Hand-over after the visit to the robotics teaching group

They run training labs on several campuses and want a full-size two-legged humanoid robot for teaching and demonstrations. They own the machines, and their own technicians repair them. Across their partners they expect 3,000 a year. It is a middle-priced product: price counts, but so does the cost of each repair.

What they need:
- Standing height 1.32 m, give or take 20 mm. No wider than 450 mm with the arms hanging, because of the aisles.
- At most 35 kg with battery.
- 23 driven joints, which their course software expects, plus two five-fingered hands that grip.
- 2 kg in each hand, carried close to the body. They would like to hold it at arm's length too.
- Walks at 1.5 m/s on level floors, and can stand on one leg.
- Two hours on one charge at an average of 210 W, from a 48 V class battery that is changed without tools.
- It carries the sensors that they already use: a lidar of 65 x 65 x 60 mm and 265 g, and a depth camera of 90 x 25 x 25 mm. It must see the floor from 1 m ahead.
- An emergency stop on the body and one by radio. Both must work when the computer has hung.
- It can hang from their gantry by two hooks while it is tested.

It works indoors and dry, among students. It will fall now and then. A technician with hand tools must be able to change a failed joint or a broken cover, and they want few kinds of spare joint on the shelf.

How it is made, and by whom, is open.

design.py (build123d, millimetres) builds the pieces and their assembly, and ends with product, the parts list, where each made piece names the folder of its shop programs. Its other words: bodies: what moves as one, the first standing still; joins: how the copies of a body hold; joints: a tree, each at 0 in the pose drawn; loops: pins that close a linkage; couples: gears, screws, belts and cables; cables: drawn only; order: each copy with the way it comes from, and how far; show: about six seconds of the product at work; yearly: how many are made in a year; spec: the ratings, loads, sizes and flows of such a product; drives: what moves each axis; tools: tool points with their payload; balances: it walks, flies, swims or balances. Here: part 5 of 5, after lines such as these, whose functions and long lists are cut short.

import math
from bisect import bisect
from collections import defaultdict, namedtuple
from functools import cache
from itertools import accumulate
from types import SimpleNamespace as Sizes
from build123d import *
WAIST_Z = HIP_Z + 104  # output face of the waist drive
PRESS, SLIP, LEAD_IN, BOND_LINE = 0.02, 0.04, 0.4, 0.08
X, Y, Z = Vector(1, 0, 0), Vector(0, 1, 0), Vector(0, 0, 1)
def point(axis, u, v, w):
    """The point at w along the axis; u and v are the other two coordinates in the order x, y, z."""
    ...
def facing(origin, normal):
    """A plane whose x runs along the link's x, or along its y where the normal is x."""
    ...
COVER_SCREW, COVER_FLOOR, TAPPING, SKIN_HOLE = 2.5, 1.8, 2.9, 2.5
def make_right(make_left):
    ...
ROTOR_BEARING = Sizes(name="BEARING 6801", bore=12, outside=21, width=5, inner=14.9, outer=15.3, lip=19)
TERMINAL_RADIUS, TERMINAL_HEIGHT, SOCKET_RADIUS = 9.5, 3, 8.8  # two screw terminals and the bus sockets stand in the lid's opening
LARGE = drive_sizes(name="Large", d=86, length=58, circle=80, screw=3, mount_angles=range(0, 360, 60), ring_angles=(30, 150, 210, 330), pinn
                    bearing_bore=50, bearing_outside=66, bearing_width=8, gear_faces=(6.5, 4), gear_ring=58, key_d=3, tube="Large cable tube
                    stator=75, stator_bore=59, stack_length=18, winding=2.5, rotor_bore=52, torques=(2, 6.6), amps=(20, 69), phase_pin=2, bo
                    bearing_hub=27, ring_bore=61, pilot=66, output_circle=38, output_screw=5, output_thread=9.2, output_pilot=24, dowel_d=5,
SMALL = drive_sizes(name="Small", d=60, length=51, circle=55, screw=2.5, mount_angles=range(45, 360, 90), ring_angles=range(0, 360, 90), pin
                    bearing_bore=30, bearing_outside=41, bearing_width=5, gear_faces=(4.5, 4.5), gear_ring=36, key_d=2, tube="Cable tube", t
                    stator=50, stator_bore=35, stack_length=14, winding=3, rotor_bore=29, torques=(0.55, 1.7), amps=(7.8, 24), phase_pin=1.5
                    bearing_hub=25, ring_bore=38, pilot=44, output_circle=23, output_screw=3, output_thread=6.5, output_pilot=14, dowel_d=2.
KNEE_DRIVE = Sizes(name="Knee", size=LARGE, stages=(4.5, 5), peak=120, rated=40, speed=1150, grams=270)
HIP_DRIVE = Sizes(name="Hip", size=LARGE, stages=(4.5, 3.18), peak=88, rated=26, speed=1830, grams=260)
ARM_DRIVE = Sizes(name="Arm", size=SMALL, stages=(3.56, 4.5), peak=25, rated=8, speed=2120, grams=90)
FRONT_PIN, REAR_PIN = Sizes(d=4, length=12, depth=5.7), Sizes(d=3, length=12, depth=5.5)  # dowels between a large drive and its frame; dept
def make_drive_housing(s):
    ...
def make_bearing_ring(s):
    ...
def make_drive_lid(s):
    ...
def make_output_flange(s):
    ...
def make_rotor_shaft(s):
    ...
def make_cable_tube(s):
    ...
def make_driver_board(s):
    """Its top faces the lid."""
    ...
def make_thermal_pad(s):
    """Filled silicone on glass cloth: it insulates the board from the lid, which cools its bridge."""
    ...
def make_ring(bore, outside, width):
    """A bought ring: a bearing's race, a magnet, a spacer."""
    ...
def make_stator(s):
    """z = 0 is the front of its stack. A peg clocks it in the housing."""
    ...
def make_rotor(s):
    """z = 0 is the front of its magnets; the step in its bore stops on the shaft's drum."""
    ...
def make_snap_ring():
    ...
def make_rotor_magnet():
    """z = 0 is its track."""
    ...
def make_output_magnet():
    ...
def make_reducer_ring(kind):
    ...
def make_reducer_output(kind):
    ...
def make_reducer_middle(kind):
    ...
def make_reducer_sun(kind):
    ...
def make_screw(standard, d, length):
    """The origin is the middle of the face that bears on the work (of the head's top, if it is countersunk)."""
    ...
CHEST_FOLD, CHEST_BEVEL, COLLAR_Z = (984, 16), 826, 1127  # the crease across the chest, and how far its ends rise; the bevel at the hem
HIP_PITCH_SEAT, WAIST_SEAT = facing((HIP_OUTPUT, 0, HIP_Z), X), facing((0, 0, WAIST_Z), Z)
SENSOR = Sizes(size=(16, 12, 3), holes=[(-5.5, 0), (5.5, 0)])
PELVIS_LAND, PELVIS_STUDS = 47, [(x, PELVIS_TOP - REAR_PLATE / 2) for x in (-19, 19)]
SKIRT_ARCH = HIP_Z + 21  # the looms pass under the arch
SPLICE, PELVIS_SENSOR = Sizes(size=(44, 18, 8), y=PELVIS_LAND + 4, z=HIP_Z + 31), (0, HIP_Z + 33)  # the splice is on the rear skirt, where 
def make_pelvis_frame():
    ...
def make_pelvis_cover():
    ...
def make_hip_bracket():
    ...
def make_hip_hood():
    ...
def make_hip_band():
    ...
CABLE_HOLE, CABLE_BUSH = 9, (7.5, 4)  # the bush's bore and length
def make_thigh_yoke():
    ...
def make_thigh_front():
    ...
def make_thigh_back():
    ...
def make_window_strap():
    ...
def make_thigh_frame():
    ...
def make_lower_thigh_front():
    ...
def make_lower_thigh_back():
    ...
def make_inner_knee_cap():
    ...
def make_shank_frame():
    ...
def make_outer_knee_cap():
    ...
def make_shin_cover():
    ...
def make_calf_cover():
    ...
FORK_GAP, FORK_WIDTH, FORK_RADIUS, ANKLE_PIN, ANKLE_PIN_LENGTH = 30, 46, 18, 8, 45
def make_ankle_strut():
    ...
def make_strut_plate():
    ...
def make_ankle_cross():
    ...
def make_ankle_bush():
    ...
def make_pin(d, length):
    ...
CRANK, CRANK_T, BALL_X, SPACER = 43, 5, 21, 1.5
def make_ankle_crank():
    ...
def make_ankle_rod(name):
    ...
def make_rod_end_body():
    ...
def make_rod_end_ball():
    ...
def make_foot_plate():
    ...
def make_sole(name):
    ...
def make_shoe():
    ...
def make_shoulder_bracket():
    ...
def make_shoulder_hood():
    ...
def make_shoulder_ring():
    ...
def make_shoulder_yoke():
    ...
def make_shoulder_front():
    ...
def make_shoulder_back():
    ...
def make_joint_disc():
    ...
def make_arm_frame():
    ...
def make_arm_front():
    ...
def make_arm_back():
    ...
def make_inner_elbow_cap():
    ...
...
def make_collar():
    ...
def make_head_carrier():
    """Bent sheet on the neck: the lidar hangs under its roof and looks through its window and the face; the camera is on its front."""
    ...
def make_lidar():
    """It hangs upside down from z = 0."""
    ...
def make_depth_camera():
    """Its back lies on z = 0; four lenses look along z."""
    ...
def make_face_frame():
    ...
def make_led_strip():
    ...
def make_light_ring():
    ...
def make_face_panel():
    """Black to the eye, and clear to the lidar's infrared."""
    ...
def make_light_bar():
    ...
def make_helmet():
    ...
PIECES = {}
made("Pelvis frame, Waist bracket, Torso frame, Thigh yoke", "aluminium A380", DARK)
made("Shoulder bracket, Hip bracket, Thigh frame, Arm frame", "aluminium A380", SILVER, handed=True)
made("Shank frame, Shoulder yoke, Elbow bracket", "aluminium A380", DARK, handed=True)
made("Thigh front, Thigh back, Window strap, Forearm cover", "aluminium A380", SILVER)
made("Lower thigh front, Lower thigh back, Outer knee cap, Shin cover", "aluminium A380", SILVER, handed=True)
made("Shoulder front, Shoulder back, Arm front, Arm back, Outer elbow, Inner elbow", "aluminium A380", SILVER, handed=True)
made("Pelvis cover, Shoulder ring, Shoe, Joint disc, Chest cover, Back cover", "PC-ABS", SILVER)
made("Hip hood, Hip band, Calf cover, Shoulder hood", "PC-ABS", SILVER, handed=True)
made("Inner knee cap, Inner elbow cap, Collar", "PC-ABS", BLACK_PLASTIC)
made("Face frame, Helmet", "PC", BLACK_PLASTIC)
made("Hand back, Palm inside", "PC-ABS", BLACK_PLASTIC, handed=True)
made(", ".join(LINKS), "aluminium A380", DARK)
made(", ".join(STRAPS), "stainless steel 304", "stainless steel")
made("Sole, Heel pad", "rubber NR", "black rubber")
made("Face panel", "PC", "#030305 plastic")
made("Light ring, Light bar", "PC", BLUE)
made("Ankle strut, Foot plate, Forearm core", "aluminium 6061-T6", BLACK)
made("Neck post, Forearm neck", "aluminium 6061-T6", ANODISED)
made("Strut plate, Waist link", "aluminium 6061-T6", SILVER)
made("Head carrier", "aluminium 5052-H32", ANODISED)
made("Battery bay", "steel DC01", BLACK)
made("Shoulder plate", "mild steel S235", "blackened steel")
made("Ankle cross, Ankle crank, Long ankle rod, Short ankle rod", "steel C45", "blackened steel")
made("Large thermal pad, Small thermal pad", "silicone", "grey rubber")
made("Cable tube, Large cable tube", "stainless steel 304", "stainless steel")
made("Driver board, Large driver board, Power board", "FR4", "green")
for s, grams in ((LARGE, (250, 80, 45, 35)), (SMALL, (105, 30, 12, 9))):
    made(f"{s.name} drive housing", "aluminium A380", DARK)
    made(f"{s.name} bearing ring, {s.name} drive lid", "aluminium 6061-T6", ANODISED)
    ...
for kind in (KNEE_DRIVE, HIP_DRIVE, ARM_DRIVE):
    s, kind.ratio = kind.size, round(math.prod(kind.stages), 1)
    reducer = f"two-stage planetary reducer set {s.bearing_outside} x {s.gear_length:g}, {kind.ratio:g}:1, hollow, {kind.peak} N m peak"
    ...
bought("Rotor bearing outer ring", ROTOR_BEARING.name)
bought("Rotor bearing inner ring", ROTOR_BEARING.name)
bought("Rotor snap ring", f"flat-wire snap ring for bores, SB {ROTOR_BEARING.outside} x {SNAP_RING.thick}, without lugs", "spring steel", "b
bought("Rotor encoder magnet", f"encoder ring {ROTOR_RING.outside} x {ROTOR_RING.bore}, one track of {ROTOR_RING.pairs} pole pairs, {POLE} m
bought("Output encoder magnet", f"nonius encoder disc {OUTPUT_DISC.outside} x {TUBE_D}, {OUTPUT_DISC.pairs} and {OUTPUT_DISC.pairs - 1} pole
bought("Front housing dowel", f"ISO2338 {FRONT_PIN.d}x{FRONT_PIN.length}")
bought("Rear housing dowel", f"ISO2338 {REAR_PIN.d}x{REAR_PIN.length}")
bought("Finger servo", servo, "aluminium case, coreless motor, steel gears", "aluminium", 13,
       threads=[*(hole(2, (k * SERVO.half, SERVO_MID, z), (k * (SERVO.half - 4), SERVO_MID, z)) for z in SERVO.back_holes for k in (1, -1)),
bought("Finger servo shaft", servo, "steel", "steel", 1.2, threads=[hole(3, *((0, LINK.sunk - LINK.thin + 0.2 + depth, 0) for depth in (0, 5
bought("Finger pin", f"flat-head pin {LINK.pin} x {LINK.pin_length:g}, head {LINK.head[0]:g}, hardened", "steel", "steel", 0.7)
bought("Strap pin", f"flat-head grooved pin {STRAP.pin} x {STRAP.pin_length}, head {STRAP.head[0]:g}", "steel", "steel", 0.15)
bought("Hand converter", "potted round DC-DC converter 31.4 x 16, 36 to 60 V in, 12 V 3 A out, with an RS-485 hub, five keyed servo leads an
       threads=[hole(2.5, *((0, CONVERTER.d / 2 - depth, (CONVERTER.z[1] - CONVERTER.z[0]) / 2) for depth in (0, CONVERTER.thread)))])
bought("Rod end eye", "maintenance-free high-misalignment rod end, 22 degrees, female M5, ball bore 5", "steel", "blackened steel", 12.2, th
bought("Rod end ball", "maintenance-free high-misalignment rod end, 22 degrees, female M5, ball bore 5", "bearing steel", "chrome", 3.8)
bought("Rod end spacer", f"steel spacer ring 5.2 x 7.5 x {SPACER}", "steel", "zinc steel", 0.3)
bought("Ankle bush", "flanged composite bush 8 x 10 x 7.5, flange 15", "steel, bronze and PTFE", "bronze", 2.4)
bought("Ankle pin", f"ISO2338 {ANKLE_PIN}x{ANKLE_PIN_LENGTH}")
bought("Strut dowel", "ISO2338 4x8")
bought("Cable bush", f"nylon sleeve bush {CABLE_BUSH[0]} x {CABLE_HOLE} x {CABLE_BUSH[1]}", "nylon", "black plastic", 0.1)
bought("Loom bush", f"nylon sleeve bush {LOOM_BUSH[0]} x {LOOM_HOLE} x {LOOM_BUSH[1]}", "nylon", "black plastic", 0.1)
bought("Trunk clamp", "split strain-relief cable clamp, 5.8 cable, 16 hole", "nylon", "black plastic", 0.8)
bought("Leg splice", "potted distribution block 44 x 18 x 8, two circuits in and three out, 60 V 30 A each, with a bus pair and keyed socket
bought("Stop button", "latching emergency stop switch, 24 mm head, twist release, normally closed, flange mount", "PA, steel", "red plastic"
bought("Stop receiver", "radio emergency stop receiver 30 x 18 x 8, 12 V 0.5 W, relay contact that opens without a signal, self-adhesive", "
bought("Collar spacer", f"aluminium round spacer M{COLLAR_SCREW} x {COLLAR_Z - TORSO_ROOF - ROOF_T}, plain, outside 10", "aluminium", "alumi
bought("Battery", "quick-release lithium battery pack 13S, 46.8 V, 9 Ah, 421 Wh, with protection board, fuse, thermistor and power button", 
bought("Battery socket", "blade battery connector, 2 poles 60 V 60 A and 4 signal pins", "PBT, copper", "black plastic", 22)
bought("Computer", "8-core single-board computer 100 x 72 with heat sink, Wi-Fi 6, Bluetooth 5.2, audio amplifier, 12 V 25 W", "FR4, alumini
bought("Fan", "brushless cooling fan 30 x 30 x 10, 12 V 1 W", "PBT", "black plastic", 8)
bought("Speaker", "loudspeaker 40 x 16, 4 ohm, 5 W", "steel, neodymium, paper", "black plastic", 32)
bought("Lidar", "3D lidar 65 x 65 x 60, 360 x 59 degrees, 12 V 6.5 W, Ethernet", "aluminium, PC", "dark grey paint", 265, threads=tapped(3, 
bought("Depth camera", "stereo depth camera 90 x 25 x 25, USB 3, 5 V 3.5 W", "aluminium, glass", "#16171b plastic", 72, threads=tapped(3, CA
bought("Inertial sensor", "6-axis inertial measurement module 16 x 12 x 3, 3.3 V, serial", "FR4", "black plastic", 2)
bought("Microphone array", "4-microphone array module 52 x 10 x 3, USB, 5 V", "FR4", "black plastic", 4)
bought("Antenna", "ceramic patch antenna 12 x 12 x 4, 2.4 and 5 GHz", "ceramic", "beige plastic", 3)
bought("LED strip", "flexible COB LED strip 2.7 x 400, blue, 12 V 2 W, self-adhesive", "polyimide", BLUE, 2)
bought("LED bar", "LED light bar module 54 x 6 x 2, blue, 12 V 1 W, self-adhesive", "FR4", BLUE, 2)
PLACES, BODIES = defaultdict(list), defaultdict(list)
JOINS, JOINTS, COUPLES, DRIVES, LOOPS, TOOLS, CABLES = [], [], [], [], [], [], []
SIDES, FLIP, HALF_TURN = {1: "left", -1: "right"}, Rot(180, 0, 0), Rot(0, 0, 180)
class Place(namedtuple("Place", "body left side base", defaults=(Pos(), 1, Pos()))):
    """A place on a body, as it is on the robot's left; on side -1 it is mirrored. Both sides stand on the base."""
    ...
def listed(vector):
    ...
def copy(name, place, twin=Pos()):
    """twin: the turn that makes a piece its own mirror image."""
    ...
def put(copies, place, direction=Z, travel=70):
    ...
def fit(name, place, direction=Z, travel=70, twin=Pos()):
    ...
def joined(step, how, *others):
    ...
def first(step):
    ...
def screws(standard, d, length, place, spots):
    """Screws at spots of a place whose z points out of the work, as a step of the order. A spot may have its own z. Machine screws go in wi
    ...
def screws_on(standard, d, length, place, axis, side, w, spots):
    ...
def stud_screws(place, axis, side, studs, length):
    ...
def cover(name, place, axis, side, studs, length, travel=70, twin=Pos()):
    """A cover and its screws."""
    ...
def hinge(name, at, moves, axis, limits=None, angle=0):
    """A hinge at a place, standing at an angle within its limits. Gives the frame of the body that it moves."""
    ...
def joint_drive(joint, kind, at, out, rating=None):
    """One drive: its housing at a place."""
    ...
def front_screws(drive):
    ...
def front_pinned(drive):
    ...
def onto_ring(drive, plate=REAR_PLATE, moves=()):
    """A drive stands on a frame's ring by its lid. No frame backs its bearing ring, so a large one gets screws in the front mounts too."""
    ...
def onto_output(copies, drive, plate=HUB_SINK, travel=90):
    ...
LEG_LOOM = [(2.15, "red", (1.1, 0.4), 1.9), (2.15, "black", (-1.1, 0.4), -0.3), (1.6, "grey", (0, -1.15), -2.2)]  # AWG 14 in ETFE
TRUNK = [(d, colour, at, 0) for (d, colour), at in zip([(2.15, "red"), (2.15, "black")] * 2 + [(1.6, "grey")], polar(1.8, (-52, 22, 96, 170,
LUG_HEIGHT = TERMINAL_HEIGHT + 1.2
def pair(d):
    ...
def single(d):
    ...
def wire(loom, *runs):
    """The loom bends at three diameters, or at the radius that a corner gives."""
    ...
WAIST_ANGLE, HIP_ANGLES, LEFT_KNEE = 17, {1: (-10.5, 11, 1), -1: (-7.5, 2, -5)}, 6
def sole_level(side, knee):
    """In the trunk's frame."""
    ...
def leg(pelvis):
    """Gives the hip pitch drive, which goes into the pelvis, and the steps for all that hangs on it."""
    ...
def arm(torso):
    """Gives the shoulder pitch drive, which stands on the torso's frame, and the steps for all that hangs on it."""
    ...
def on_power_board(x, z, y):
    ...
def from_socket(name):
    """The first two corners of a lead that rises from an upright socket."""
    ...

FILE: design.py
def electronics(torso):
    frame, back = "Torso frame-1", lambda x, y, z: torso * Plane((x, y, z), -X, Y)
    power, computer, sensor, button = back(0, BOARD_LEVEL, POWER_BOARD.z), back(0, BOARD_LEVEL, COMPUTER.z), *(back(x, TORSO_WEB, z) for x, z in (TORSO_SENSOR, STOP.at))
    steps = [joined(put([copy("Loom bush", back(x, TORSO_WEB - LOOM_BUSH[1], z)) for x, z in LOOM_HOLES], torso, -Y, 20), "glue", frame),
             joined(fit("Trunk clamp", torso * Pos(0, 0, TORSO_FLOOR), travel=20), "press", frame),
             fit("Battery socket", torso, -Y), screws_on("ISO4762", 3, 20, torso, "y", -1, BLADE.y[0], BLADE_SCREWS),
             fit("Battery bay", torso, -Y, 100), screws_on("ISO4762", 3, 6, torso, "y", -1, WEB_FRONT - BAY_T, BAY_SCREWS),
             fit("Power board", power, travel=20), screws("ISO4762", 3, 6, power * Pos(0, 0, 1.6), POWER_BOARD.holes),
             fit("Computer", computer, travel=20), screws("ISO4762", 3, 6, computer * Pos(0, 0, 2), COMPUTER.holes),
             put([copy("Fan", back(x, TORSO_WEB, z)) for x, z in FAN_AT], torso, Y, 20), screws_on("ISO4762", 2.5, 14, torso, "y", 1, TORSO_WEB + FAN.thick, fan_screws()),
             joined(fit("Speaker", back(SPEAKER_AT[0], TORSO_WEB, SPEAKER_AT[1]) * FLIP, -Z, 25), "glue", frame), *inertial_sensor(sensor),
             fit("Stop button", button, travel=20), screws("ISO4762", 3, 6, button * Pos(0, 0, STOP.plate), STOP.holes), joined(fit("Stop receiver", back(RECEIVER.at[0], TORSO_WEB, RECEIVER.at[1]), travel=10), "glue", frame)]
    (x, z), face, over, out = BATTERY_LOOM, BOARD_LEVEL + 4, SOCKET_TOP + 4, -PLUGGED - 3
    for k, colour, terminal in zip((1, -1), ("red", "black"), POWER_BOARD.terminals):
        wire([(3.2, colour, (0, 0), 0)], (torso, Z, [(x, BLADE.y[1], z + 1.8 * k), (x, over, z + 1.8 * k), on_power_board(*terminal, over)]))
    z = POWER_BOARD.z + POWER_BOARD.outlets["computer"][1]
    wire(pair(1.6), (torso, Y, [(-OUTLET_X, OUTLET_Y, z), (out, OUTLET_Y, z), (out, OUTLET_Y + 3, 978), (-39, OUTLET_Y + 3, 978)]))
    (x, _, z), _ = from_socket("buses")
    wire(single(1.3), (torso, X, [*from_socket("buses"), (x, over, COMPUTER.z - 34)]))
    for side, (x, z) in zip(("right", "left"), FAN_AT):
        wire(pair(1), (torso, X, [*from_socket(f"{side} fan"), (x, over, z + FAN.size / 2 + 7), (x, face - 1, z + FAN.size / 2)]))
    for name, loom, (x, z), reach in (("stop button", pair(1), STOP.at, STOP.size[1] / 2), ("stop receiver", single(1.3), RECEIVER.at, RECEIVER.size[1] / 2)):
        beside = math.copysign(42.5, x)
        wire(loom, (torso, X, [*from_socket(name), (beside, over, COMPUTER.z - 39), (beside, over, LOOM_Z + 4), (beside, face - 3, z - reach)]))
    wire(pair(1.2), (torso, X, [(-12, face, COMPUTER.z + 34), (-12, face, 1050), (-12, TORSO_WEB + 2, 1059.5)]))
    wire(single(1.2), (torso, X, [(34, face + 5, COMPUTER.z + 34), (34, face + 5, TORSO_SENSOR[1]), (TORSO_SENSOR[0], face + 2, TORSO_SENSOR[1]), (TORSO_SENSOR[0], TORSO_WEB + SENSOR.size[2], TORSO_SENSOR[1])]))
    return steps


def inertial_sensor(place):
    return [fit("Inertial sensor", place, travel=10), screws("ISO4762", 2, 6, place * Pos(0, 0, SENSOR.size[2]), SENSOR.holes)]


def head(torso):
    """Gives the steps before the chest closes, and those after."""
    roof, carrier_front, carrier_top = torso * Pos(0, 0, TORSO_ROOF), CARRIER_FRONT - CARRIER_T / 2, CARRIER_ROOF + CARRIER_T / 2
    plate, carrier, frame = copy("Shoulder plate", roof), copy("Head carrier", torso), copy("Face frame", torso)
    front = lambda z: torso * facing((0, carrier_front, z), -Y)
    neck = [{"group": "neck", "steps": [{"put": [plate]}, fit("Neck post", roof * Pos(0, 0, ROOF_T), travel=20), screws("ISO10642", 4, 12, roof * FLIP, NECK_SCREWS)]},
            put("@neck", torso, Z, 30), screws("ISO4762", 3, 10, roof * Pos(0, 0, ROOF_T), ROOF_SCREWS),
            joined(put([copy("Antenna", roof * Pos(x, 4, ROOF_T)) for x in (-30, 30)], roof, Z, 15), "glue", plate)]
    strip, panel = joined(fit("LED strip", torso, -Y, 40), "glue", frame), copy("Face panel", torso)
    face = {"group": "face", "steps": [{"put": [frame]}, strip, joined(fit("Light ring", torso, -Y, 40), "glue", first(strip)),
                                       {"group": "face panel", "steps": [{"put": [panel]}, joined(fit("Light bar", torso, Y, 40), "glue", panel)]}, put("@face panel", torso, -Y, 40)]}
    JOINS.append([panel, frame, "glue"])
    after = [put([copy("Collar spacer", roof * Pos(u, v, ROOF_T)) for u, v, *_ in COLLAR_STUDS], roof, Z, 20), *cover("Collar", torso, "z", 1, COLLAR_STUDS, 16, 110),
             put(carrier, torso, Z, 20), screws("ISO4762", 4, 10, torso * Pos(0, 0, NECK_TOP + CARRIER_T), NECK_SCREWS),
             fit("Depth camera", front(CAMERA.z), travel=20), screws_on("ISO4762", 3, 6, torso, "y", 1, carrier_front + CARRIER_T, [(u, CAMERA.z + v) for u, v in CAMERA.holes]),
             fit("Lidar", torso * Pos(0, LIDAR.y, carrier_top - CARRIER_T), X, 80), screws("ISO4762", 3, 6, torso * Pos(0, LIDAR.y, carrier_top), LIDAR.holes),
             joined(fit("LED bar", front(BAR_Z), travel=10), "glue", carrier), joined(fit("Microphone array", torso * Pos(0, -20, carrier_top), travel=10), "glue", carrier),
             face, put("@face", torso, -Y, 60), *cover("Helmet", torso, "y", 1, HELMET_STUDS[:4], 13, 110), stud_screws(torso, "y", 1, HELMET_STUDS[4:], 9.5)]
    # The head's leads rise behind the carrier's legs, out of the lidar's view.
    start, level, base = BOARD_LEVEL + 6, NECK_TOP + CARRIER_T + 7, CARRIER_ROOF - CARRIER_T / 2 - LIDAR.base
    neck_way = lambda x, y: [(x, y, LOOM_Z + y), (x, y, level)]
    up = lambda x, y: [(x, start, COMPUTER.z + 34), (x, start, LOOM_Z + y, 6), *neck_way(x, y)]
    leg_of = lambda k, y: [(k * 13, y, level + 4), (k * 38, y, 1250)]
    x, _, z = from_socket("head")[0]
    fed = lambda u, v: [(x + u, SOCKET_TOP, z), (x + u, SOCKET_TOP + 3.2, z), (x + u, SOCKET_TOP + 3.2, z + 7), (x + u, TORSO_WEB + 2.5, z + 7), (u, TORSO_WEB + 2.5, LOOM_Z - 14), (u, TORSO_WEB + 2.5, LOOM_Z + v), *neck_way(u, v)]
    wire(single(3), (torso, X, [*up(2.2, -1), *leg_of(1, -21), (39, -20, CAMERA.z), (39, carrier_front, CAMERA.z)]))
    wire(single(3), (torso, X, [*up(-2.2, -1), *leg_of(-1, -21), (-43, -12, base + 16), (-LIDAR.size / 2, -8, base + 16)]))
    wire(pair(0.9), (torso, X, [*fed(-2, 2.2), *leg_of(-1, -17.5), (-37, -2, base + 8), (-LIDAR.size / 2, -2, base + 8)]))
    wire(pair(0.9), (torso, X, [*fed(0, -3.8), *leg_of(1, -25), (32, -25, 1259), (32, -33, 1259), (27, carrier_front - 1, BAR_Z)]))
    wire(single(1.6), (torso, X, [*up(1.2, 2.6), *leg_of(1, -17.5), (35, -16, carrier_top + 1.5), (26, -20, carrier_top + 1.5)]))
    wire(pair(0.7), (torso, X, [(-27, carrier_front - 1, BAR_Z), (-39, -33, BAR_Z - 3), (-38, -33, 1244), (-14, -35, level - 4), (0, -34, CHIN_LEAD + 10), (0, -34, CHIN_LEAD), (0, -41.8, CHIN_LEAD)]))
    for k in SIDES:
        x, over = k * (ARM_LOOM_X + 3.5), TORSO_ROOF + ROOF_T + 2
        wire(single(1.2), (torso, X, [(x, start, COMPUTER.z + 34), (x, start, LOOM_Z + 3), (x, 29, LOOM_Z + 3), (k * 34.5, 29, 1095), (k * 34.5, 29, over), (k * 32, 10, over)]))
    return neck, after


PELVIS = Place("pelvis", base=Pos(0, 0, -sole_level(1, LEFT_KNEE)))
hinge("waist", PELVIS * Pos(0, 0, WAIST_Z), "torso", Z, (-155, 155), WAIST_ANGLE)
TORSO = Place("torso", base=PELVIS.base * Rot(0, 0, WAIST_ANGLE))
ORDER = [{"put": [copy("Pelvis frame", PELVIS)]}]
WAIST = joint_drive("waist", HIP_DRIVE, PELVIS * WAIST_SEAT, TORSO * WAIST_SEAT)
LEGS, ARMS = [leg(PELVIS._replace(side=side)) for side in SIDES], [arm(TORSO._replace(side=side)) for side in SIDES]
ORDER += [*onto_ring(WAIST), *inertial_sensor(PELVIS * facing(point("y", *PELVIS_SENSOR, -PELVIS_LAND), -Y))]
for drive, _ in LEGS:  # on its way up it steps outward once its dowel is inside the ring, before the two lids' bosses meet
    ORDER += [front_pinned(drive), {"put": [drive.name], "path": [listed(drive.at.way(-Z) * 5.5), [0, 0, -44], listed(drive.at.way(-Z) * 2.9), [0, 0, -66]]}, front_screws(drive), *drive.flange]
ORDER.append(joined(fit("Leg splice", PELVIS * facing((0, PELVIS_LAND, SPLICE.z), Y), Z, 40), "glue", "Pelvis frame-1"))
for turn in (Pos(), HALF_TURN):
    ORDER += cover("Pelvis cover", PELVIS * turn, "y", -1, [(u, v, -PELVIS_LAND, COVER_SCREW) for u, v in PELVIS_STUDS], 8)
FORWARD = TORSO.way(-Y) * 120
ORDER += [*LEGS[0][1], *LEGS[1][1], *onto_output(copy("Waist bracket", TORSO), WAIST, WAIST_HUB, 50)]
for k in SIDES:
    flank = TORSO * Plane((k * WAIST_LINK.x, 0, 0), Y * k, X * k)
    ORDER += [fit("Waist link", flank, travel=15), screws("ISO10642", 3, 8, flank * Pos(0, 0, WAIST_LINK.thick), WAIST_LINK.screws)]
ORDER += [fit("Torso frame", TORSO, Z, 20), screws_on("ISO10642", 5, 16, TORSO, "z", 1, TORSO_FLOOR + 4.4, TORSO_SCREWS)]
NECK, HEAD = head(TORSO)
ORDER += [*onto_ring(ARMS[0][0], 4.2, [FORWARD]), *onto_ring(ARMS[1][0], 4.2, [FORWARD]), *electronics(TORSO), *NECK, *cover("Back cover", TORSO, "y", 1, BACK_STUDS, 6, 90), fit("Chest cover", TORSO, -Y, 90),
          stud_screws(TORSO, "y", 1, [(u, v, 0, TAPPING) for u, v in CHEST_POSTS], 9.5), joined(fit("Battery", TORSO, X, 180), "snap", "Battery bay-1"), *HEAD, *ARMS[0][1], *ARMS[1][1]]
(x, z), face, low, socket = PELVIS_SENSOR, -PELVIS_LAND - 1.5, SPLICE.z - SPLICE.size[1] / 2, WAIST_Z + LARGE.board - LARGE.board_t
wire(single(1.2), (PELVIS, X, [(x, face, z - SENSOR.size[1] / 2), (x, face, SKIRT_ARCH - 4), (x, -22, SKIRT_ARCH - 4), (-2, -12, socket - 14), (-2, 5, socket - 8), (0, SOCKET_RADIUS, socket - 2)]))
z = POWER_BOARD.z + (POWER_BOARD.outlets["left leg"][1] + POWER_BOARD.outlets["right leg"][1]) / 2
wire(TRUNK, (TORSO, Z, [(OUTLET_X, OUTLET_Y + 1, z), (PLUGGED + 6, OUTLET_Y - 1, z), (70, 52, TRUNK_AT[1] + 12), (62, 54, TRUNK_AT[1]), (TRUNK_AT[0], 54, TRUNK_AT[1]), (TRUNK_AT[0], 28, TRUNK_AT[1]), (0, 0, TRUNK_AT[1]), (0, 0, WAIST_Z)]),
     (PELVIS, X, [(0, 0, socket + 8), (0, 0, socket - 11), (-2.4, 8, low + 6), (-2.4, 34, low - 12), (-2.4, SPLICE.y, low - 12), (-2.4, SPLICE.y, low)]))
wire(LEG_LOOM, (PELVIS, X, [(4, SPLICE.y, low), (3.1, SPLICE.y, low - 11), (3.1, 38, low - 11), (3.1, 5, low + 8), (3.1, -7, low + 14), (2, -7, socket - LUG_HEIGHT)]))


def both(moves):
    return {f"{side} {joint}": angle for side in SIDES.values() for joint, angle in moves.items()}


def stride(lifted, other):
    rest = dict.fromkeys(("hip pitch", "hip roll", "hip yaw", "knee", "ankle pitch", "ankle roll"), 0)
    leg_up = {"hip pitch": -55, "hip roll": 8, "hip yaw": 12, "knee": 85, "ankle pitch": 22, "ankle roll": -9}
    return {**{f"{other} {j}": a for j, a in rest.items()}, **{f"{lifted} {j}": a for j, a in leg_up.items()}, f"{other} shoulder pitch": -55, f"{lifted} shoulder pitch": 18,
            **both({"shoulder roll": 10, "elbow": 45, **dict.fromkeys(FINGERS, 50), "thumb": -15}), "waist": 14 if lifted == "left" else -28}


AT_REST = {drive["joint"]: 0 for drive in DRIVES}
GREETING = {**AT_REST, "right shoulder pitch": -95, "right shoulder roll": 25, "right elbow": 70, "right forearm roll": -60, "left shoulder roll": 12, "left elbow": 55, "left forearm roll": 70, "left shoulder yaw": 25,
            **{f"right {finger}": -FINGER.bend for finger in FINGERS}, "right thumb": -20, **{f"left {finger}": 45 for finger in FINGERS}, "left thumb": -10}


def copies_of(name, piece):
    return [piece.moved(place) for place in PLACES[name]]


if __name__ == "__main__":
    assembly = Compound(children=[
        *copies_of("Pelvis frame", make_pelvis_frame()),  # Pelvis frame
        *copies_of("Waist bracket", make_waist_bracket()),  # Waist bracket
        *copies_of("Torso frame", make_torso_frame()),  # Torso frame
        *copies_of("Thigh yoke", make_thigh_yoke()),  # Thigh yoke
        *copies_of("Left shoulder bracket", make_shoulder_bracket()),  # Left shoulder bracket
        *copies_of("Right shoulder bracket", make_right(make_shoulder_bracket)),  # Right shoulder bracket
        *copies_of("Left hip bracket", make_hip_bracket()),  # Left hip bracket
        *copies_of("Right hip bracket", make_right(make_hip_bracket)),  # Right hip bracket
        *copies_of("Left thigh frame", make_thigh_frame()),  # Left thigh frame
        *copies_of("Right thigh frame", make_right(make_thigh_frame)),  # Right thigh frame
        *copies_of("Left shank frame", make_shank_frame()),  # Left shank frame
        *copies_of("Right shank frame", make_right(make_shank_frame)),  # Right shank frame
        *copies_of("Left shoulder yoke", make_shoulder_yoke()),  # Left shoulder yoke
        *copies_of("Right shoulder yoke", make_right(make_shoulder_yoke)),  # Right shoulder yoke
        *copies_of("Left arm frame", make_arm_frame()),  # Left arm frame
        *copies_of("Right arm frame", make_right(make_arm_frame)),  # Right arm frame
        *copies_of("Left elbow bracket", make_elbow_bracket()),  # Left elbow bracket
        *copies_of("Right elbow bracket", make_right(make_elbow_bracket)),  # Right elbow bracket
        *copies_of("Thigh front", make_thigh_front()),  # Thigh front
        *copies_of("Thigh back", make_thigh_back()),  # Thigh back
        *copies_of("Forearm cover", make_forearm_cover()),  # Forearm cover
        *copies_of("Left hip hood", make_hip_hood()),  # Left hip hood
        *copies_of("Right hip hood", make_right(make_hip_hood)),  # Right hip hood
        *copies_of("Left lower thigh front", make_lower_thigh_front()),  # Left lower thigh front
        *copies_of("Right lower thigh front", make_right(make_lower_thigh_front)),  # Right lower thigh front
        *copies_of("Left lower thigh back", make_lower_thigh_back()),  # Left lower thigh back
        *copies_of("Right lower thigh back", make_right(make_lower_thigh_back)),  # Right lower thigh back
        *copies_of("Left outer knee cap", make_outer_knee_cap()),  # Left outer knee cap
        *copies_of("Right outer knee cap", make_right(make_outer_knee_cap)),  # Right outer knee cap
        *copies_of("Left shin cover", make_shin_cover()),  # Left shin cover
        *copies_of("Right shin cover", make_right(make_shin_cover)),  # Right shin cover
        *copies_of("Left shoulder front", make_shoulder_front()),  # Left shoulder front
        *copies_of("Right shoulder front", make_right(make_shoulder_front)),  # Right shoulder front
        *copies_of("Left shoulder back", make_shoulder_back()),  # Left shoulder back
        *copies_of("Right shoulder back", make_right(make_shoulder_back)),  # Right shoulder back
        *copies_of("Left arm front", make_arm_front()),  # Left arm front
        *copies_of("Right arm front", make_right(make_arm_front)),  # Right arm front
        *copies_of("Left arm back", make_arm_back()),  # Left arm back
        *copies_of("Right arm back", make_right(make_arm_back)),  # Right arm back
        *copies_of("Left outer elbow", make_outer_elbow()),  # Left outer elbow
        *copies_of("Right outer elbow", make_right(make_outer_elbow)),  # Right outer elbow
        *copies_of("Left inner elbow", make_inner_elbow()),  # Left inner elbow
        *copies_of("Right inner elbow", make_right(make_inner_elbow)),  # Right inner elbow
        *copies_of("Pelvis cover", make_pelvis_cover()),  # Pelvis cover
        *copies_of("Left hip band", make_hip_band()),  # Left hip band
        *copies_of("Right hip band", make_right(make_hip_band)),  # Right hip band
        *copies_of("Window strap", make_window_strap()),  # Window strap
        *copies_of("Shoulder ring", make_shoulder_ring()),  # Shoulder ring
        *copies_of("Forearm neck", make_forearm_neck()),  # Forearm neck
        *copies_of("Shoe", make_shoe()),  # Shoe
        *copies_of("Joint disc", make_joint_disc()),  # Joint disc
        *copies_of("Chest cover", make_chest_cover()),  # Chest cover
        *copies_of("Back cover", make_back_cover()),  # Back cover
        *copies_of("Left calf cover", make_calf_cover()),  # Left calf cover
        *copies_of("Right calf cover", make_right(make_calf_cover)),  # Right calf cover
        *copies_of("Left shoulder hood", make_shoulder_hood()),  # Left shoulder hood
        *copies_of("Right shoulder hood", make_right(make_shoulder_hood)),  # Right shoulder hood
        *copies_of("Inner knee cap", make_inner_knee_cap()),  # Inner knee cap
        *copies_of("Inner elbow cap", make_inner_elbow_cap()),  # Inner elbow cap
        *copies_of("Collar", make_collar()),  # Collar
        *copies_of("Face frame", make_face_frame()),  # Face frame
        *copies_of("Helmet", make_helmet()),  # Helmet
        *copies_of("Left hand back", make_hand_back()),  # Left hand back
        *copies_of("Right hand back", make_right(make_hand_back)),  # Right hand back
        *copies_of("Left palm inside", make_palm_inside()),  # Left palm inside
        *copies_of("Right palm inside", make_right(make_palm_inside)),  # Right palm inside
        *copies_of("Long finger strap", make_strap("Long finger strap")),  # Long finger strap
        *copies_of("Short finger strap", make_strap("Short finger strap")),  # Short finger strap
        *copies_of("Thumb strap", make_strap("Thumb strap")),  # Thumb strap
        *copies_of("Finger servo", make_servo_case()),  # Finger servo
        *copies_of("Finger servo shaft", make_servo_output()),  # Finger servo shaft
        *copies_of("Finger pin", make_headed_pin(LINK.pin, LINK.pin_length, LINK.head)),  # Finger pin
        *copies_of("Strap pin", make_headed_pin(STRAP.pin, STRAP.pin_length, STRAP.head)),  # Strap pin

        *copies_of("Hand converter", make_hand_converter()),  # Hand converter
        *copies_of("Finger", make_link("Finger")),  # Finger
        *copies_of("Finger middle", make_link("Finger middle")),  # Finger middle
        *copies_of("Finger tip", make_link("Finger tip")),  # Finger tip
        *copies_of("Thumb", make_link("Thumb")),  # Thumb
        *copies_of("Sole", make_sole("Sole")),  # Sole
        *copies_of("Heel pad", make_sole("Heel pad")),  # Heel pad
        *copies_of("Face panel", make_face_panel()),  # Face panel
        *copies_of("Light ring", make_light_ring()),  # Light ring
        *copies_of("Light bar", make_light_bar()),  # Light bar
        *copies_of("Ankle strut", make_ankle_strut()),  # Ankle strut
        *copies_of("Foot plate", make_foot_plate()),  # Foot plate
        *copies_of("Forearm core", make_forearm_core()),  # Forearm core
        *copies_of("Neck post", make_neck_post()),  # Neck post
        *copies_of("Strut plate", make_strut_plate()),  # Strut plate
        *copies_of("Waist link", make_waist_link()),  # Waist link
        *copies_of("Head carrier", make_head_carrier()),  # Head carrier
        *copies_of("Battery bay", make_battery_bay()),  # Battery bay
        *copies_of("Shoulder plate", make_shoulder_plate()),  # Shoulder plate
        *copies_of("Ankle cross", make_ankle_cross()),  # Ankle cross
        *copies_of("Ankle crank", make_ankle_crank()),  # Ankle crank
        *copies_of("Long ankle rod", make_ankle_rod("Long")),  # Long ankle rod
        *copies_of("Short ankle rod", make_ankle_rod("Short")),  # Short ankle rod
        *copies_of("Cable tube", make_cable_tube(SMALL)),  # Cable tube
        *copies_of("Large cable tube", make_cable_tube(LARGE)),  # Large cable tube
        *copies_of("Driver board", make_driver_board(SMALL)),  # Driver board
        *copies_of("Large driver board", make_driver_board(LARGE)),  # Large driver board
        *copies_of("Small thermal pad", make_thermal_pad(SMALL)),  # Small thermal pad
        *copies_of("Large thermal pad", make_thermal_pad(LARGE)),  # Large thermal pad
        *copies_of("Rotor snap ring", make_snap_ring()),  # Rotor snap ring
        *copies_of("Front housing dowel", make_pin(FRONT_PIN.d, FRONT_PIN.length)),  # Front housing dowel
        *copies_of("Rear housing dowel", make_pin(REAR_PIN.d, REAR_PIN.length)),  # Rear housing dowel
        *copies_of("Power board", make_power_board()),  # Power board
        *copies_of("Large drive housing", make_drive_housing(LARGE)),  # Large drive housing
        *copies_of("Large bearing ring", make_bearing_ring(LARGE)),  # Large bearing ring
        *copies_of("Large drive lid", make_drive_lid(LARGE)),  # Large drive lid
        *copies_of("Large output flange", make_output_flange(LARGE)),  # Large output flange
        *copies_of("Large rotor shaft", make_rotor_shaft(LARGE)),  # Large rotor shaft
        *copies_of("Large stator", make_stator(LARGE)),  # Large stator
        *copies_of("Large rotor", make_rotor(LARGE)),  # Large rotor
        *copies_of("Large output bearing outer ring", make_ring(LARGE.bearing_outside - LARGE.bearing_width + 0.5, LARGE.bearing_outside, LARGE.bearing_width)),  # Large output bearing outer ring
        *copies_of("Large output bearing inner ring", make_ring(LARGE.bearing_bore, LARGE.bearing_outside - LARGE.bearing_width + 0.4, LARGE.bearing_width)),  # Large output bearing inner ring
        *copies_of("Large output dowel", make_pin(LARGE.dowel_d, LARGE.dowel_length)),  # Large output dowel
        *copies_of("Small drive housing", make_drive_housing(SMALL)),  # Small drive housing
        *copies_of("Small bearing ring", make_bearing_ring(SMALL)),  # Small bearing ring
        *copies_of("Small drive lid", make_drive_lid(SMALL)),  # Small drive lid
        *copies_of("Small output flange", make_output_flange(SMALL)),  # Small output flange
        *copies_of("Small rotor shaft", make_rotor_shaft(SMALL)),  # Small rotor shaft
        *copies_of("Small stator", make_stator(SMALL)),  # Small stator
        *copies_of("Small rotor", make_rotor(SMALL)),  # Small rotor
        *copies_of("Small output bearing outer ring", make_ring(SMALL.bearing_outside - SMALL.bearing_width + 0.5, SMALL.bearing_outside, SMALL.bearing_width)),  # Small output bearing outer ring
        *copies_of("Small output bearing inner ring", make_ring(SMALL.bearing_bore, SMALL.bearing_outside - SMALL.bearing_width + 0.4, SMALL.bearing_width)),  # Small output bearing inner ring
        *copies_of("Small output dowel", make_pin(SMALL.dowel_d, SMALL.dowel_length)),  # Small output dowel
        *copies_of("Knee reducer ring gear", make_reducer_ring(KNEE_DRIVE)),  # Knee reducer ring gear
        *copies_of("Knee reducer output carrier", make_reducer_output(KNEE_DRIVE)),  # Knee reducer output carrier
        *copies_of("Knee reducer first carrier", make_reducer_middle(KNEE_DRIVE)),  # Knee reducer first carrier
        *copies_of("Knee reducer sun", make_reducer_sun(KNEE_DRIVE)),  # Knee reducer sun
        *copies_of("Hip reducer ring gear", make_reducer_ring(HIP_DRIVE)),  # Hip reducer ring gear
        *copies_of("Hip reducer output carrier", make_reducer_output(HIP_DRIVE)),  # Hip reducer output carrier
        *copies_of("Hip reducer first carrier", make_reducer_middle(HIP_DRIVE)),  # Hip reducer first carrier
        *copies_of("Hip reducer sun", make_reducer_sun(HIP_DRIVE)),  # Hip reducer sun
        *copies_of("Arm reducer ring gear", make_reducer_ring(ARM_DRIVE)),  # Arm reducer ring gear
        *copies_of("Arm reducer output carrier", make_reducer_output(ARM_DRIVE)),  # Arm reducer output carrier
        *copies_of("Arm reducer first carrier", make_reducer_middle(ARM_DRIVE)),  # Arm reducer first carrier
        *copies_of("Arm reducer sun", make_reducer_sun(ARM_DRIVE)),  # Arm reducer sun
        *copies_of("Rotor bearing outer ring", make_ring(ROTOR_BEARING.outer, ROTOR_BEARING.outside, ROTOR_BEARING.width)),  # Rotor bearing outer ring
        *copies_of("Rotor bearing inner ring", make_ring(ROTOR_BEARING.bore, ROTOR_BEARING.inner, ROTOR_BEARING.width)),  # Rotor bearing inner ring
        *copies_of("Rotor encoder magnet", make_rotor_magnet()),  # Rotor encoder magnet
        *copies_of("Output encoder magnet", make_output_magnet()),  # Output encoder magnet
        *copies_of("Rod end eye", make_rod_end_body()),  # Rod end eye
        *copies_of("Rod end ball", make_rod_end_ball()),  # Rod end ball
        *copies_of("Rod end spacer", make_ring(5.2, 7.5, SPACER)),  # Rod end spacer
        *copies_of("Ankle bush", make_ankle_bush()),  # Ankle bush
        *copies_of("Ankle pin", make_pin(ANKLE_PIN, ANKLE_PIN_LENGTH)),  # Ankle pin
        *copies_of("Strut dowel", make_pin(4, 8)),  # Strut dowel
        *copies_of("Cable bush", make_ring(CABLE_BUSH[0], CABLE_HOLE - SLIP, CABLE_BUSH[1])),  # Cable bush
        *copies_of("Loom bush", make_ring(LOOM_BUSH[0], LOOM_HOLE - SLIP, LOOM_BUSH[1])),  # Loom bush
        *copies_of("Leg splice", make_module(*SPLICE.size)),  # Leg splice
        *copies_of("Collar spacer", make_ring(COLLAR_SCREW + 0.4, 10, COLLAR_Z - TORSO_ROOF - ROOF_T)),  # Collar spacer
        *copies_of("Battery", make_battery()),  # Battery
        *copies_of("Battery socket", make_battery_socket()),  # Battery socket
        *copies_of("Computer", make_computer()),  # Computer
        *copies_of("Fan", make_fan()),  # Fan
        *copies_of("Speaker", make_speaker()),  # Speaker
        *copies_of("Lidar", make_lidar()),  # Lidar
        *copies_of("Depth camera", make_depth_camera()),  # Depth camera
        *copies_of("Inertial sensor", make_inertial_sensor()),  # Inertial sensor
        *copies_of("Stop button", make_stop_button()),  # Stop button
        *copies_of("Stop receiver", make_module(*RECEIVER.size)),  # Stop receiver
        *copies_of("Trunk clamp", make_ring(TRUNK_CLAMP[0], TRUNK_CLAMP[1] + 0.06, TRUNK_CLAMP[2])),  # Trunk clamp
        *copies_of("Microphone array", make_module(52, 10, 3)),  # Microphone array
        *copies_of("Antenna", make_module(12, 12, 4)),  # Antenna
        *copies_of("LED strip", make_led_strip()),  # LED strip
        *copies_of("LED bar", make_module(54, 6, 2)),  # LED bar
        *copies_of("Cap screw M2.5x10", make_screw("ISO4762", 2.5, 10)),  # Cap screw M2.5x10
        *copies_of("Cap screw M2.5x14", make_screw("ISO4762", 2.5, 14)),  # Cap screw M2.5x14
        *copies_of("Cap screw M2.5x5", make_screw("ISO4762", 2.5, 5)),  # Cap screw M2.5x5
        *copies_of("Cap screw M2.5x6", make_screw("ISO4762", 2.5, 6)),  # Cap screw M2.5x6
        *copies_of("Cap screw M2.5x8", make_screw("ISO4762", 2.5, 8)),  # Cap screw M2.5x8
        *copies_of("Cap screw M2x6", make_screw("ISO4762", 2, 6)),  # Cap screw M2x6
        *copies_of("Cap screw M3x10", make_screw("ISO4762", 3, 10)),  # Cap screw M3x10
        *copies_of("Cap screw M3x16", make_screw("ISO4762", 3, 16)),  # Cap screw M3x16
        *copies_of("Cap screw M3x20", make_screw("ISO4762", 3, 20)),  # Cap screw M3x20
        *copies_of("Cap screw M3x6", make_screw("ISO4762", 3, 6)),  # Cap screw M3x6
        *copies_of("Cap screw M3x8", make_screw("ISO4762", 3, 8)),  # Cap screw M3x8
        *copies_of("Cap screw M4x10", make_screw("ISO4762", 4, 10)),  # Cap screw M4x10
        *copies_of("Cap screw M5x16", make_screw("ISO4762", 5, 16)),  # Cap screw M5x16
        *copies_of("Cap screw M5x20", make_screw("ISO4762", 5, 20)),  # Cap screw M5x20
        *copies_of("Cap screw M6x16", make_screw("ISO4762", 6, 16)),  # Cap screw M6x16
        *copies_of("Countersunk screw M2.5x12", make_screw("ISO10642", 2.5, 12)),  # Countersunk screw M2.5x12
        *copies_of("Countersunk screw M2.5x8", make_screw("ISO10642", 2.5, 8)),  # Countersunk screw M2.5x8
        *copies_of("Countersunk screw M2x6", make_screw("ISO10642", 2, 6)),  # Countersunk screw M2x6
        *copies_of("Countersunk screw M3x12", make_screw("ISO10642", 3, 12)),  # Countersunk screw M3x12
        *copies_of("Countersunk screw M3x16", make_screw("ISO10642", 3, 16)),  # Countersunk screw M3x16
        *copies_of("Countersunk screw M3x8", make_screw("ISO10642", 3, 8)),  # Countersunk screw M3x8
        *copies_of("Countersunk screw M4x12", make_screw("ISO10642", 4, 12)),  # Countersunk screw M4x12
        *copies_of("Countersunk screw M5x16", make_screw("ISO10642", 5, 16)),  # Countersunk screw M5x16
        *copies_of("Countersunk screw M5x20", make_screw("ISO10642", 5, 20)),  # Countersunk screw M5x20
        *copies_of("Tapping screw 2.9x13", make_screw("TAPPING", 2.9, 13)),  # Tapping screw 2.9x13
        *copies_of("Tapping screw 2.9x16", make_screw("TAPPING", 2.9, 16)),  # Tapping screw 2.9x16
        *copies_of("Tapping screw 2.9x9.5", make_screw("TAPPING", 2.9, 9.5)),  # Tapping screw 2.9x9.5
        *copies_of("Cap screw M2x5", make_screw("ISO4762", 2, 5)),  # Cap screw M2x5
        *copies_of("Thin-head screw M3x4", make_screw("THIN", 3, 4)),  # Thin-head screw M3x4
        *copies_of("Thin-head screw M2x4", make_screw("THIN", 2, 4)),  # Thin-head screw M2x4
    ])

product = {
    "name": "Humanoid robot, 23 axes and two five-fingered hands",
    "yearly": 3000,
    "pieces": PIECES,
    "bodies": dict(BODIES),
    "joins": JOINS,
    "joints": JOINTS,
    "loops": LOOPS,
    "couples": COUPLES,
    "drives": DRIVES,
    "tools": TOOLS,
    "balances": True,
    # Rails. Battery, 46.8 V (54.6 full), 40 A: socket, then a 40 A fuse and the switch on the power board. The stop button or the stop receiver opens that switch, without the computer.
    # Drive rail, switched battery, held under 57.5 V by the brake chopper: each arm on a 7 A fuse; each leg on a 20 A fuse, through the waist to the splice in the pelvis; the waist drive on the left leg's.
    # The controller gives an arm 4 A and a leg 15 A, or 37 A for a third of a second. Wires are AWG 18 (16 A) in the arms and AWG 14 (32 A) in the legs; each limb has its RS-485 pair.
    # Each drive's board bears its motor's three phases (large 20 A, 69 peak; small 7.8 A, 24 peak), its thermistor and its two encoders; peak torque lasts under a second. There are no brakes; the board shorts the three phases when its supply drops.
    # 12 V, 3 A in each forearm, from a converter on the arm's rail: five finger servos (0.6 A stalled), each with its own driver and encoder, on a four-core lead with the arm's RS-485 pair.
    # 12 V, 5 A, from the power board: computer, two fans, stop receiver, lidar and LEDs. 5 V from the computer: camera and microphones; its amplifier drives the speaker.
    # 3.3 V and a serial line: the torso's inertial sensor from the computer, the pelvis's from the waist drive's board, which puts its readings on the bus.
    "cables": CABLES,
    "order": ORDER,
    "show": [{"light": True, "seconds": 0.3}, {"move": stride("left", "right"), "seconds": 1}, {"move": stride("right", "left"), "seconds": 1.2}, {"move": GREETING, "seconds": 1.2},
             *({"move": {"right shoulder yaw": angle}, "seconds": 0.5} for angle in (30, -20, 30)), {"move": AT_REST, "seconds": 1}],
    "spec": {"grams": 35000, "size": [None, None, 1320], "volts": 48, "watts": 210, "run_hours": 2},
}
